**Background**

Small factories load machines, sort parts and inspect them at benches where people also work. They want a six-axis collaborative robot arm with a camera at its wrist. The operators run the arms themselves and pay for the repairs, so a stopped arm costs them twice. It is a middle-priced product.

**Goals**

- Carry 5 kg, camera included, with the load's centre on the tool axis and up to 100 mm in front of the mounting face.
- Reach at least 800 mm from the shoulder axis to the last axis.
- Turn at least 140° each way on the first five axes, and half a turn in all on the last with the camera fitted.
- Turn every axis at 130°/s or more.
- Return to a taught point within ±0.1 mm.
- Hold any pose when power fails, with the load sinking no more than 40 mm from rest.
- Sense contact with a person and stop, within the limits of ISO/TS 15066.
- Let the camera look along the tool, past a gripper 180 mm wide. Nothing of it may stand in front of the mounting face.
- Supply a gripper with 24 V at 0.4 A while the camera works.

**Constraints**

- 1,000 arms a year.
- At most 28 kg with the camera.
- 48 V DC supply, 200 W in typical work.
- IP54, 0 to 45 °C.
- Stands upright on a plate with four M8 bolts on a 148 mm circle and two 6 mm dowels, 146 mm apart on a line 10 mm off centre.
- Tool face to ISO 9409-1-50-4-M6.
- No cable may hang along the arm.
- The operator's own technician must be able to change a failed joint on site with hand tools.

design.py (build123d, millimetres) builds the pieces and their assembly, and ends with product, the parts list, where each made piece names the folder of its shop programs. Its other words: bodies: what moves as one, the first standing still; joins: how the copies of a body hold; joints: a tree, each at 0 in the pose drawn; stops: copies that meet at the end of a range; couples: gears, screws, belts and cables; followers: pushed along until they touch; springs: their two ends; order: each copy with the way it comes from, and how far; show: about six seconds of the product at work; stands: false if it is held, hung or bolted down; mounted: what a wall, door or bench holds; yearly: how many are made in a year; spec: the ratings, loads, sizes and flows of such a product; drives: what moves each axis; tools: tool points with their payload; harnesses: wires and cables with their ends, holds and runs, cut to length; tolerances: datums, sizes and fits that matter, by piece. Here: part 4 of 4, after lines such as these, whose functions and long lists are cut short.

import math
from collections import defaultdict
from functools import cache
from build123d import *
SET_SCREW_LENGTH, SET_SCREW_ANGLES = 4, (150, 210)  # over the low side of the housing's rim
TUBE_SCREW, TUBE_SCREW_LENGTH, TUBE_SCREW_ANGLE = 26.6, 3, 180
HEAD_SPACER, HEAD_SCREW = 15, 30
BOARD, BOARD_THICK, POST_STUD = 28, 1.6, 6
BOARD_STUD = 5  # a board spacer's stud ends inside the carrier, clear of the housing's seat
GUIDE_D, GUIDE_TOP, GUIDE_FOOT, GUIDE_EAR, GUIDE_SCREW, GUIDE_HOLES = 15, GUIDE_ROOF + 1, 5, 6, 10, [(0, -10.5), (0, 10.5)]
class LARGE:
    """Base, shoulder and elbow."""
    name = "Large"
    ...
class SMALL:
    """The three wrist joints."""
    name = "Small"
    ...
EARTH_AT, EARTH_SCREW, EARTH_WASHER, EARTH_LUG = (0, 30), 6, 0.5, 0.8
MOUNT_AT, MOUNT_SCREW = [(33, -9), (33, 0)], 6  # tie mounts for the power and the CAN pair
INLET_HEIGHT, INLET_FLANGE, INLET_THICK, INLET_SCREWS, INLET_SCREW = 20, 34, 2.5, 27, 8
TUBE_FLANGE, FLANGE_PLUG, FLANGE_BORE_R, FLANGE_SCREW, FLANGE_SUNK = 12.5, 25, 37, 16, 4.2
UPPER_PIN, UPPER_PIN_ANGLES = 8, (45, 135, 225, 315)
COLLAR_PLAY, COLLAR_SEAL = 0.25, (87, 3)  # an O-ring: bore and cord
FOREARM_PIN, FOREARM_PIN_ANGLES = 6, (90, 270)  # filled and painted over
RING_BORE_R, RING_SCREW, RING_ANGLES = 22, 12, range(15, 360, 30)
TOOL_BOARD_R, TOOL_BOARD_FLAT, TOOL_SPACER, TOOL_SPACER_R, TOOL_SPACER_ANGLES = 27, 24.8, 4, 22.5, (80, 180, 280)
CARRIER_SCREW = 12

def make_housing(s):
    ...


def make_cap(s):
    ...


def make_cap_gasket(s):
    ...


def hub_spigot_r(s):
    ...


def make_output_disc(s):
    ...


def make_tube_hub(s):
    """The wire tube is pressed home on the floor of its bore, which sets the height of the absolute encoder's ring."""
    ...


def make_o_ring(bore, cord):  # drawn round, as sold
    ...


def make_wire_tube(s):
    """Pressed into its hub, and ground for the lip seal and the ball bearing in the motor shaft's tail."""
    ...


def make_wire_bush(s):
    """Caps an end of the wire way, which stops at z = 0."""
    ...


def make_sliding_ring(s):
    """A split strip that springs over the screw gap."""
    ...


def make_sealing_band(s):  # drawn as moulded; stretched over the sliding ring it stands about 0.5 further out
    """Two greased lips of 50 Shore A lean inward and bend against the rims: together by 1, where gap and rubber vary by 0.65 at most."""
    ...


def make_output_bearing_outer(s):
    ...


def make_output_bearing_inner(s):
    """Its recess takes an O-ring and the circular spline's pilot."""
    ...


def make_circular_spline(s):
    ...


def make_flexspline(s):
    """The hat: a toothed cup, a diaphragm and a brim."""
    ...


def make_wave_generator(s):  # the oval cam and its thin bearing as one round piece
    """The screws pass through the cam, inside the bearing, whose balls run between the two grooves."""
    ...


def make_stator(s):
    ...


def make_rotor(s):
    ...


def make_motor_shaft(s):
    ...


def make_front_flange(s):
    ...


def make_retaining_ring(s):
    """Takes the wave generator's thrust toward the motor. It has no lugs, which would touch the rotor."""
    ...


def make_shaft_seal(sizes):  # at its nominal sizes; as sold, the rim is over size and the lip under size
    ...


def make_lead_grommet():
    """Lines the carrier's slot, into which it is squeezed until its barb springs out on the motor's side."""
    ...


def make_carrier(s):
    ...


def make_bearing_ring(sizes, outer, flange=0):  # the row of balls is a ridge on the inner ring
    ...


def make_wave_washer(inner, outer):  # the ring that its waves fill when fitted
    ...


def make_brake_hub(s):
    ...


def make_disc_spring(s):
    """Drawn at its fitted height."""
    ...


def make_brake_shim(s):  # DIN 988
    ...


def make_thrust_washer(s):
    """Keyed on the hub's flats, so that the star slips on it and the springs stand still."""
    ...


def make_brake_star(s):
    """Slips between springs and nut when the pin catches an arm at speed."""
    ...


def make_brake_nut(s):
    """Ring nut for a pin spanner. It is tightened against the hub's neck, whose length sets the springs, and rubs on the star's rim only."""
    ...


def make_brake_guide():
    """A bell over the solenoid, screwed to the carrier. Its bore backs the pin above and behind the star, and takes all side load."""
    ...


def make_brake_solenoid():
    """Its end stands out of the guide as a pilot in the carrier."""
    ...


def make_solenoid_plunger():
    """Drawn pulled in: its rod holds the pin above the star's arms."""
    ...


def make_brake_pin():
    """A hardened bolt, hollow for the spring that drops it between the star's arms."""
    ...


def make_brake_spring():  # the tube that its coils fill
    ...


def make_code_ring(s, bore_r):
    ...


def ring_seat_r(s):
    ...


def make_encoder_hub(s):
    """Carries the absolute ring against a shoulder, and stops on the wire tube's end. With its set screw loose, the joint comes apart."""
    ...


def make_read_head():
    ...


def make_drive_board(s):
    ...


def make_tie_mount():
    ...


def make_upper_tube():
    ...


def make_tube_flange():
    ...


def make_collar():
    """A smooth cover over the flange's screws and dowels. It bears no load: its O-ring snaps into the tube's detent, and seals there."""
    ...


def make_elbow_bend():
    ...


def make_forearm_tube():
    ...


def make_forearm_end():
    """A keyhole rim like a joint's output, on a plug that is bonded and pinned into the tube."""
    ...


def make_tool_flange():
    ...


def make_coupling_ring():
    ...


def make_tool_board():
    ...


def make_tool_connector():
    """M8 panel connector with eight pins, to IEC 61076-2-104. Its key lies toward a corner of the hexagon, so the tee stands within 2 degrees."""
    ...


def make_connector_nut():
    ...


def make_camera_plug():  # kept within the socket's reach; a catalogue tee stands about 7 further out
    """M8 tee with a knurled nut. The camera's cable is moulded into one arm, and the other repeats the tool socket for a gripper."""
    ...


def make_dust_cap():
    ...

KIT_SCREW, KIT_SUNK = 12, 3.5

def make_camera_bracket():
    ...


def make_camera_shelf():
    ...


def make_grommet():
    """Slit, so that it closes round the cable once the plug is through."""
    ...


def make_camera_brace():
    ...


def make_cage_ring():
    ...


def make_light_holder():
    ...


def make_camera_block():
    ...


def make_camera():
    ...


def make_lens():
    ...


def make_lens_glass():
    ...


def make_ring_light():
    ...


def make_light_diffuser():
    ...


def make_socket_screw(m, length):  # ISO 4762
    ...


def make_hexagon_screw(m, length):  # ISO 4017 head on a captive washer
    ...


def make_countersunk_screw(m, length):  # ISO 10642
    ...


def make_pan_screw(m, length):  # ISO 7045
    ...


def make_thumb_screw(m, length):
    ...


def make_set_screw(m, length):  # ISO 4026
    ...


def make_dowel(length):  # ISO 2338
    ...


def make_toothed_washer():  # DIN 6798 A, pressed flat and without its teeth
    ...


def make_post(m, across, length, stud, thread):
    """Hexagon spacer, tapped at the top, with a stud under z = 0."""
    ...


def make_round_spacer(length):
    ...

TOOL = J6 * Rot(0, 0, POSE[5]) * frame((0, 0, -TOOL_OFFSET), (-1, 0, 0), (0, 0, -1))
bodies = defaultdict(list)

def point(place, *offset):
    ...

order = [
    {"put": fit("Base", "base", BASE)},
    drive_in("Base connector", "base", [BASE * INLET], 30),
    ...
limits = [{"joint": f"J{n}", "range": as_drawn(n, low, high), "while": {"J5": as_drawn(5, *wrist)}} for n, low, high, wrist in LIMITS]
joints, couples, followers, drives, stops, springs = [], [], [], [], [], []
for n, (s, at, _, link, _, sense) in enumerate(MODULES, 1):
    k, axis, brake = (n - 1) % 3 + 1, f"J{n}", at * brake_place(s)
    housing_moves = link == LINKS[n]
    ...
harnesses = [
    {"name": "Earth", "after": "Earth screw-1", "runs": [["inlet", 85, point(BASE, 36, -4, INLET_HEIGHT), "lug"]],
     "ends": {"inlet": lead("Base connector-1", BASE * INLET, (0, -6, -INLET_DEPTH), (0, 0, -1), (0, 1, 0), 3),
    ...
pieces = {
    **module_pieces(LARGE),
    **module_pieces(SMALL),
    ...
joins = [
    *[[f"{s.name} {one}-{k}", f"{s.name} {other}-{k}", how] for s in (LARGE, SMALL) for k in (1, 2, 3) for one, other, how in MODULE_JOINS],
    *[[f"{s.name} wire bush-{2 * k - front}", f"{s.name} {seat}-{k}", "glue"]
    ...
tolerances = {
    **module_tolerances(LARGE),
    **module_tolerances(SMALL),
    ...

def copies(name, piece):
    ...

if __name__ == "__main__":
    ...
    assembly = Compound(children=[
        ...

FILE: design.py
        *copies("Large motor stator", make_stator(LARGE)),  # Large motor stator
        *copies("Large motor rotor", make_rotor(LARGE)),  # Large motor rotor
        *copies("Large front bearing inner ring", make_bearing_ring(LARGE.front_bearing, outer=False)),  # Large front bearing inner ring
        *copies("Large front bearing outer ring", make_bearing_ring(LARGE.front_bearing, outer=True)),  # Large front bearing outer ring
        *copies("Large retaining ring", make_retaining_ring(LARGE)),  # Large retaining ring
        *copies("Large rear bearing inner ring", make_bearing_ring(LARGE.rear_bearing, outer=False)),  # Large rear bearing inner ring
        *copies("Large rear bearing outer ring", make_bearing_ring(LARGE.rear_bearing, outer=True)),  # Large rear bearing outer ring
        *copies("Large bearing wave washer", make_wave_washer(LARGE.rear_bearing[1] - 4, LARGE.rear_bearing[1] - 0.3)),  # Large bearing wave washer
        *copies("Large brake disc spring", make_disc_spring(LARGE)),  # Large brake disc spring
        *copies("Large brake shim", make_brake_shim(LARGE)),  # Large brake shim
        *copies("Large motor encoder ring", make_code_ring(LARGE, LARGE.brake_hub_r)),  # Large motor encoder ring
        *copies("Large output encoder ring", make_code_ring(LARGE, ring_seat_r(LARGE))),  # Large output encoder ring
        *copies("Large cap post", make_post(3, 5.5, LARGE.post, POST_STUD, 8)),  # Large cap post
        *copies("Large gear screw, thread lock", make_socket_screw(LARGE.m, LARGE.gear_screw)),  # Large gear screw, thread lock
        *copies("Large output screw, thread lock", make_socket_screw(LARGE.m, LARGE.spline_screw)),  # Large output screw, thread lock
        *copies("Large wave generator screw, thread lock", make_socket_screw(LARGE.cam_m, LARGE.cam_screw)),  # Large wave generator screw, thread lock
        *copies("Large hub screw, thread lock", make_countersunk_screw(LARGE.hub_m, LARGE.hub_screw)),  # Large hub screw, thread lock
        *copies("Large coupling screw, thread lock", make_hexagon_screw(LARGE.m, LARGE.bolt)),  # Large coupling screw, thread lock
        *copies("Small housing", make_housing(SMALL)),  # Small housing
        *copies("Small cap", make_cap(SMALL)),  # Small cap
        *copies("Small cap gasket", make_cap_gasket(SMALL)),  # Small cap gasket
        *copies("Small output disc", make_output_disc(SMALL)),  # Small output disc
        *copies("Small tube hub", make_tube_hub(SMALL)),  # Small tube hub
        *copies("Small wire tube", make_wire_tube(SMALL)),  # Small wire tube
        *copies("Small wire bush", make_wire_bush(SMALL)),  # Small wire bush
        *copies("Small sliding ring", make_sliding_ring(SMALL)),  # Small sliding ring
        *copies("Small sealing band", make_sealing_band(SMALL)),  # Small sealing band
        *copies("Small motor shaft", make_motor_shaft(SMALL)),  # Small motor shaft
        *copies("Small front flange", make_front_flange(SMALL)),  # Small front flange
        *copies("Small carrier", make_carrier(SMALL)),  # Small carrier
        *copies("Small brake hub", make_brake_hub(SMALL)),  # Small brake hub
        *copies("Small brake star", make_brake_star(SMALL)),  # Small brake star
        *copies("Small drive board", make_drive_board(SMALL)),  # Small drive board
        *copies("Small flexspline", make_flexspline(SMALL)),  # Small flexspline
        *copies("Small circular spline", make_circular_spline(SMALL)),  # Small circular spline
        *copies("Small wave generator", make_wave_generator(SMALL)),  # Small wave generator
        *copies("Small shaft seal", make_shaft_seal(SMALL.seal)),  # Small shaft seal
        *copies("Small tube seal", make_shaft_seal(SMALL.tube_seal)),  # Small tube seal
        *copies("Small hub O-ring", make_o_ring(2 * hub_spigot_r(SMALL), SMALL.cord)),  # Small hub O-ring
        *copies("Small spline O-ring", make_o_ring(SMALL.spline_ring, SMALL.cord)),  # Small spline O-ring
        *copies("Small brim O-ring", make_o_ring(SMALL.brim_ring, SMALL.cord)),  # Small brim O-ring
        *copies("Small tail bearing inner ring", make_bearing_ring(SMALL.tail_bearing, outer=False)),  # Small tail bearing inner ring
        *copies("Small tail bearing outer ring", make_bearing_ring(SMALL.tail_bearing, outer=True, flange=SMALL.tail_flange)),  # Small tail bearing outer ring
        *copies("Small encoder hub", make_encoder_hub(SMALL)),  # Small encoder hub
        *copies("Small brake washer", make_thrust_washer(SMALL)),  # Small brake washer
        *copies("Small brake nut, thread lock", make_brake_nut(SMALL)),  # Small brake nut, thread lock
        *copies("Small output bearing outer ring", make_output_bearing_outer(SMALL)),  # Small output bearing outer ring
        *copies("Small output bearing inner ring", make_output_bearing_inner(SMALL)),  # Small output bearing inner ring
        *copies("Small motor stator", make_stator(SMALL)),  # Small motor stator
        *copies("Small motor rotor", make_rotor(SMALL)),  # Small motor rotor
        *copies("Small front bearing inner ring", make_bearing_ring(SMALL.front_bearing, outer=False)),  # Small front bearing inner ring
        *copies("Small front bearing outer ring", make_bearing_ring(SMALL.front_bearing, outer=True)),  # Small front bearing outer ring
        *copies("Small retaining ring", make_retaining_ring(SMALL)),  # Small retaining ring
        *copies("Small rear bearing inner ring", make_bearing_ring(SMALL.rear_bearing, outer=False)),  # Small rear bearing inner ring
        *copies("Small rear bearing outer ring", make_bearing_ring(SMALL.rear_bearing, outer=True)),  # Small rear bearing outer ring
        *copies("Small bearing wave washer", make_wave_washer(SMALL.rear_bearing[1] - 4, SMALL.rear_bearing[1] - 0.3)),  # Small bearing wave washer
        *copies("Small brake disc spring", make_disc_spring(SMALL)),  # Small brake disc spring
        *copies("Small motor encoder ring", make_code_ring(SMALL, SMALL.brake_hub_r)),  # Small motor encoder ring
        *copies("Small output encoder ring", make_code_ring(SMALL, ring_seat_r(SMALL))),  # Small output encoder ring
        *copies("Small cap post", make_post(3, 5.5, SMALL.post, POST_STUD, 8)),  # Small cap post
        *copies("Small gear screw, thread lock", make_socket_screw(SMALL.m, SMALL.gear_screw)),  # Small gear screw, thread lock
        *copies("Small output screw, thread lock", make_socket_screw(SMALL.m, SMALL.spline_screw)),  # Small output screw, thread lock
        *copies("Small wave generator screw, thread lock", make_socket_screw(SMALL.cam_m, SMALL.cam_screw)),  # Small wave generator screw, thread lock
        *copies("Small hub screw, thread lock", make_countersunk_screw(SMALL.hub_m, SMALL.hub_screw)),  # Small hub screw, thread lock
        *copies("Small coupling screw, thread lock", make_hexagon_screw(SMALL.m, SMALL.bolt)),  # Small coupling screw, thread lock
        *copies("Lead grommet", make_lead_grommet()),  # Lead grommet
        *copies("Brake guide", make_brake_guide()),  # Brake guide
        *copies("Brake solenoid", make_brake_solenoid()),  # Brake solenoid
        *copies("Solenoid plunger", make_solenoid_plunger()),  # Solenoid plunger
        *copies("Brake pin", make_brake_pin()),  # Brake pin
        *copies("Brake spring", make_brake_spring()),  # Brake spring
        *copies("Upper tube", make_upper_tube()),  # Upper tube
        *copies("Tube flange", make_tube_flange()),  # Tube flange
        *copies("Collar", make_collar()),  # Collar
        *copies("Collar O-ring", make_o_ring(*COLLAR_SEAL)),  # Collar O-ring
        *copies("Elbow bend", make_elbow_bend()),  # Elbow bend
        *copies("Forearm tube", make_forearm_tube()),  # Forearm tube
        *copies("Forearm end", make_forearm_end()),  # Forearm end
        *copies("Tool flange", make_tool_flange()),  # Tool flange
        *copies("Coupling ring", make_coupling_ring()),  # Coupling ring
        *copies("Tool board", make_tool_board()),  # Tool board
        *copies("Tool board spacer", make_round_spacer(TOOL_SPACER)),  # Tool board spacer
        *copies("Tool connector", make_tool_connector()),  # Tool connector
        *copies("Tool connector nut, thread lock", make_connector_nut()),  # Tool connector nut, thread lock
        *copies("Camera bracket", make_camera_bracket()),  # Camera bracket
        *copies("Camera shelf", make_camera_shelf()),  # Camera shelf
        *copies("Camera brace", make_camera_brace()),  # Camera brace
        *copies("Cage ring", make_cage_ring()),  # Cage ring
        *copies("Light holder", make_light_holder()),  # Light holder
        *copies("Camera block", make_camera_block()),  # Camera block
        *copies("Camera", make_camera()),  # Camera
        *copies("Lens", make_lens()),  # Lens
        *copies("Lens glass", make_lens_glass()),  # Lens glass
        *copies("Ring light", make_ring_light()),  # Ring light
        *copies("Light diffuser", make_light_diffuser()),  # Light diffuser
        *copies("Camera plug", make_camera_plug()),  # Camera plug
        *copies("Dust cap", make_dust_cap()),  # Dust cap
        *copies("Grommet", make_grommet()),  # Grommet
        *copies("Motor encoder head", make_read_head()),  # Motor encoder head
        *copies("Output encoder head", make_read_head()),  # Output encoder head
        *copies("Encoder spacer", make_round_spacer(HEAD_SPACER)),  # Encoder spacer
        *copies("Board spacer", make_post(2.5, 4.5, BOARD, BOARD_STUD, 7)),  # Board spacer
        *copies("Carrier screw, thread lock", make_socket_screw(3, CARRIER_SCREW)),  # Carrier screw, thread lock
        *copies("Board screw, thread lock", make_pan_screw(2.5, 6)),  # Board screw, thread lock
        *copies("Solenoid screw, thread lock", make_socket_screw(3, GUIDE_SCREW)),  # Solenoid screw, thread lock
        *copies("Hub set screw, thread lock", make_set_screw(3, SET_SCREW_LENGTH)),  # Hub set screw, thread lock
        *copies("Encoder set screw, thread lock", make_set_screw(2, TUBE_SCREW_LENGTH)),  # Encoder set screw, thread lock
        *copies("Encoder screw, thread lock", make_pan_screw(2.5, HEAD_SCREW)),  # Encoder screw, thread lock
        *copies("Tool board screw, thread lock", make_pan_screw(2.5, 10)),  # Tool board screw, thread lock
        *copies("Large locating screw, thread lock", make_pan_screw(LARGE.locator, LARGE.locator_length)),  # Large locating screw, thread lock
        *copies("Small locating screw, thread lock", make_pan_screw(SMALL.locator, SMALL.locator_length)),  # Small locating screw, thread lock
        *copies("Tie mount", make_tie_mount()),  # Tie mount
        *copies("Tie mount screw", make_pan_screw(2.5, MOUNT_SCREW)),  # Tie mount screw
        *copies("Earth screw", make_pan_screw(4, EARTH_SCREW)),  # Earth screw
        *copies("Earth washer", make_toothed_washer()),  # Earth washer
        *copies("Cap screw", make_socket_screw(3, 8)),  # Cap screw
        *copies("Tube flange screw, thread lock", make_socket_screw(4, FLANGE_SCREW)),  # Tube flange screw, thread lock
        *copies("Base connector screw, thread lock", make_socket_screw(2.5, INLET_SCREW)),  # Base connector screw, thread lock
        *copies("Upper tube dowel", make_dowel(UPPER_PIN)),  # Upper tube dowel
        *copies("Forearm dowel", make_dowel(FOREARM_PIN)),  # Forearm dowel
        *copies("Coupling ring screw, thread lock", make_countersunk_screw(2.5, RING_SCREW)),  # Coupling ring screw, thread lock
        *copies("Kit screw, thread lock", make_socket_screw(2.5, KIT_SCREW)),  # Kit screw, thread lock
        *copies("Thumb screw", make_thumb_screw(2.5, KIT_SCREW)),  # Thumb screw
        *copies("Light screw, thread lock", make_socket_screw(3, 12)),  # Light screw, thread lock
        *copies("Camera screw, thread lock", make_socket_screw(3, 35)),  # Camera screw, thread lock
        *copies("Pinch screw, thread lock", make_socket_screw(4, 20)),  # Pinch screw, thread lock
    ])

product = {
    "name": "Six-axis collaborative robot arm, 5 kg, with wrist camera",
    "yearly": 1000,
    "pieces": pieces,
    "bodies": dict(bodies),
    "joins": joins,
    "joints": joints,
    "limits": limits,
    "couples": couples,
    "followers": followers,
    "drives": drives,
    "stops": stops,
    "springs": springs,
    # The camera kit counts as part of the payload, whose centre lies within 100 of the tool face.
    "tools": [{"on": "Tool flange-1", "at": point(TOOL), "payload_kg": 5}],
    "harnesses": harnesses,
    "order": order,
    "tolerances": tolerances,
    "show": [{"move": {"J1": -50, "J2": 45, "J3": 15, "J4": 12, "J5": 20, "J6": -60}, "seconds": 1.5},
             {"light": True, "seconds": 0.4},
             {"move": {"J1": 40, "J2": 20, "J3": 0, "J4": 20, "J5": -50, "J6": 30}, "seconds": 1.2},
             {"move": {"J1": 130, "J2": 55, "J3": 5, "J4": 15, "J5": -20, "J6": 120}, "seconds": 1.4},
             {"light": True, "seconds": 0.4},
             {"move": {"J1": 0, "J2": 0, "J3": 0, "J4": 0, "J5": 0, "J6": 0}, "seconds": 1.8}],
    "stands": False,
    "mounted": ["Base-1"],
    # 24 kg for the arm, and an estimated 0.6 kg for the camera kit
    "spec": {"grams": 24600, "volts": 48, "watts": 200, "ip": 54, "celsius": [0, 45], "mates": [["Base-1", "PCD 148"], ["Tool flange-1", "PCD 50"]]},
}
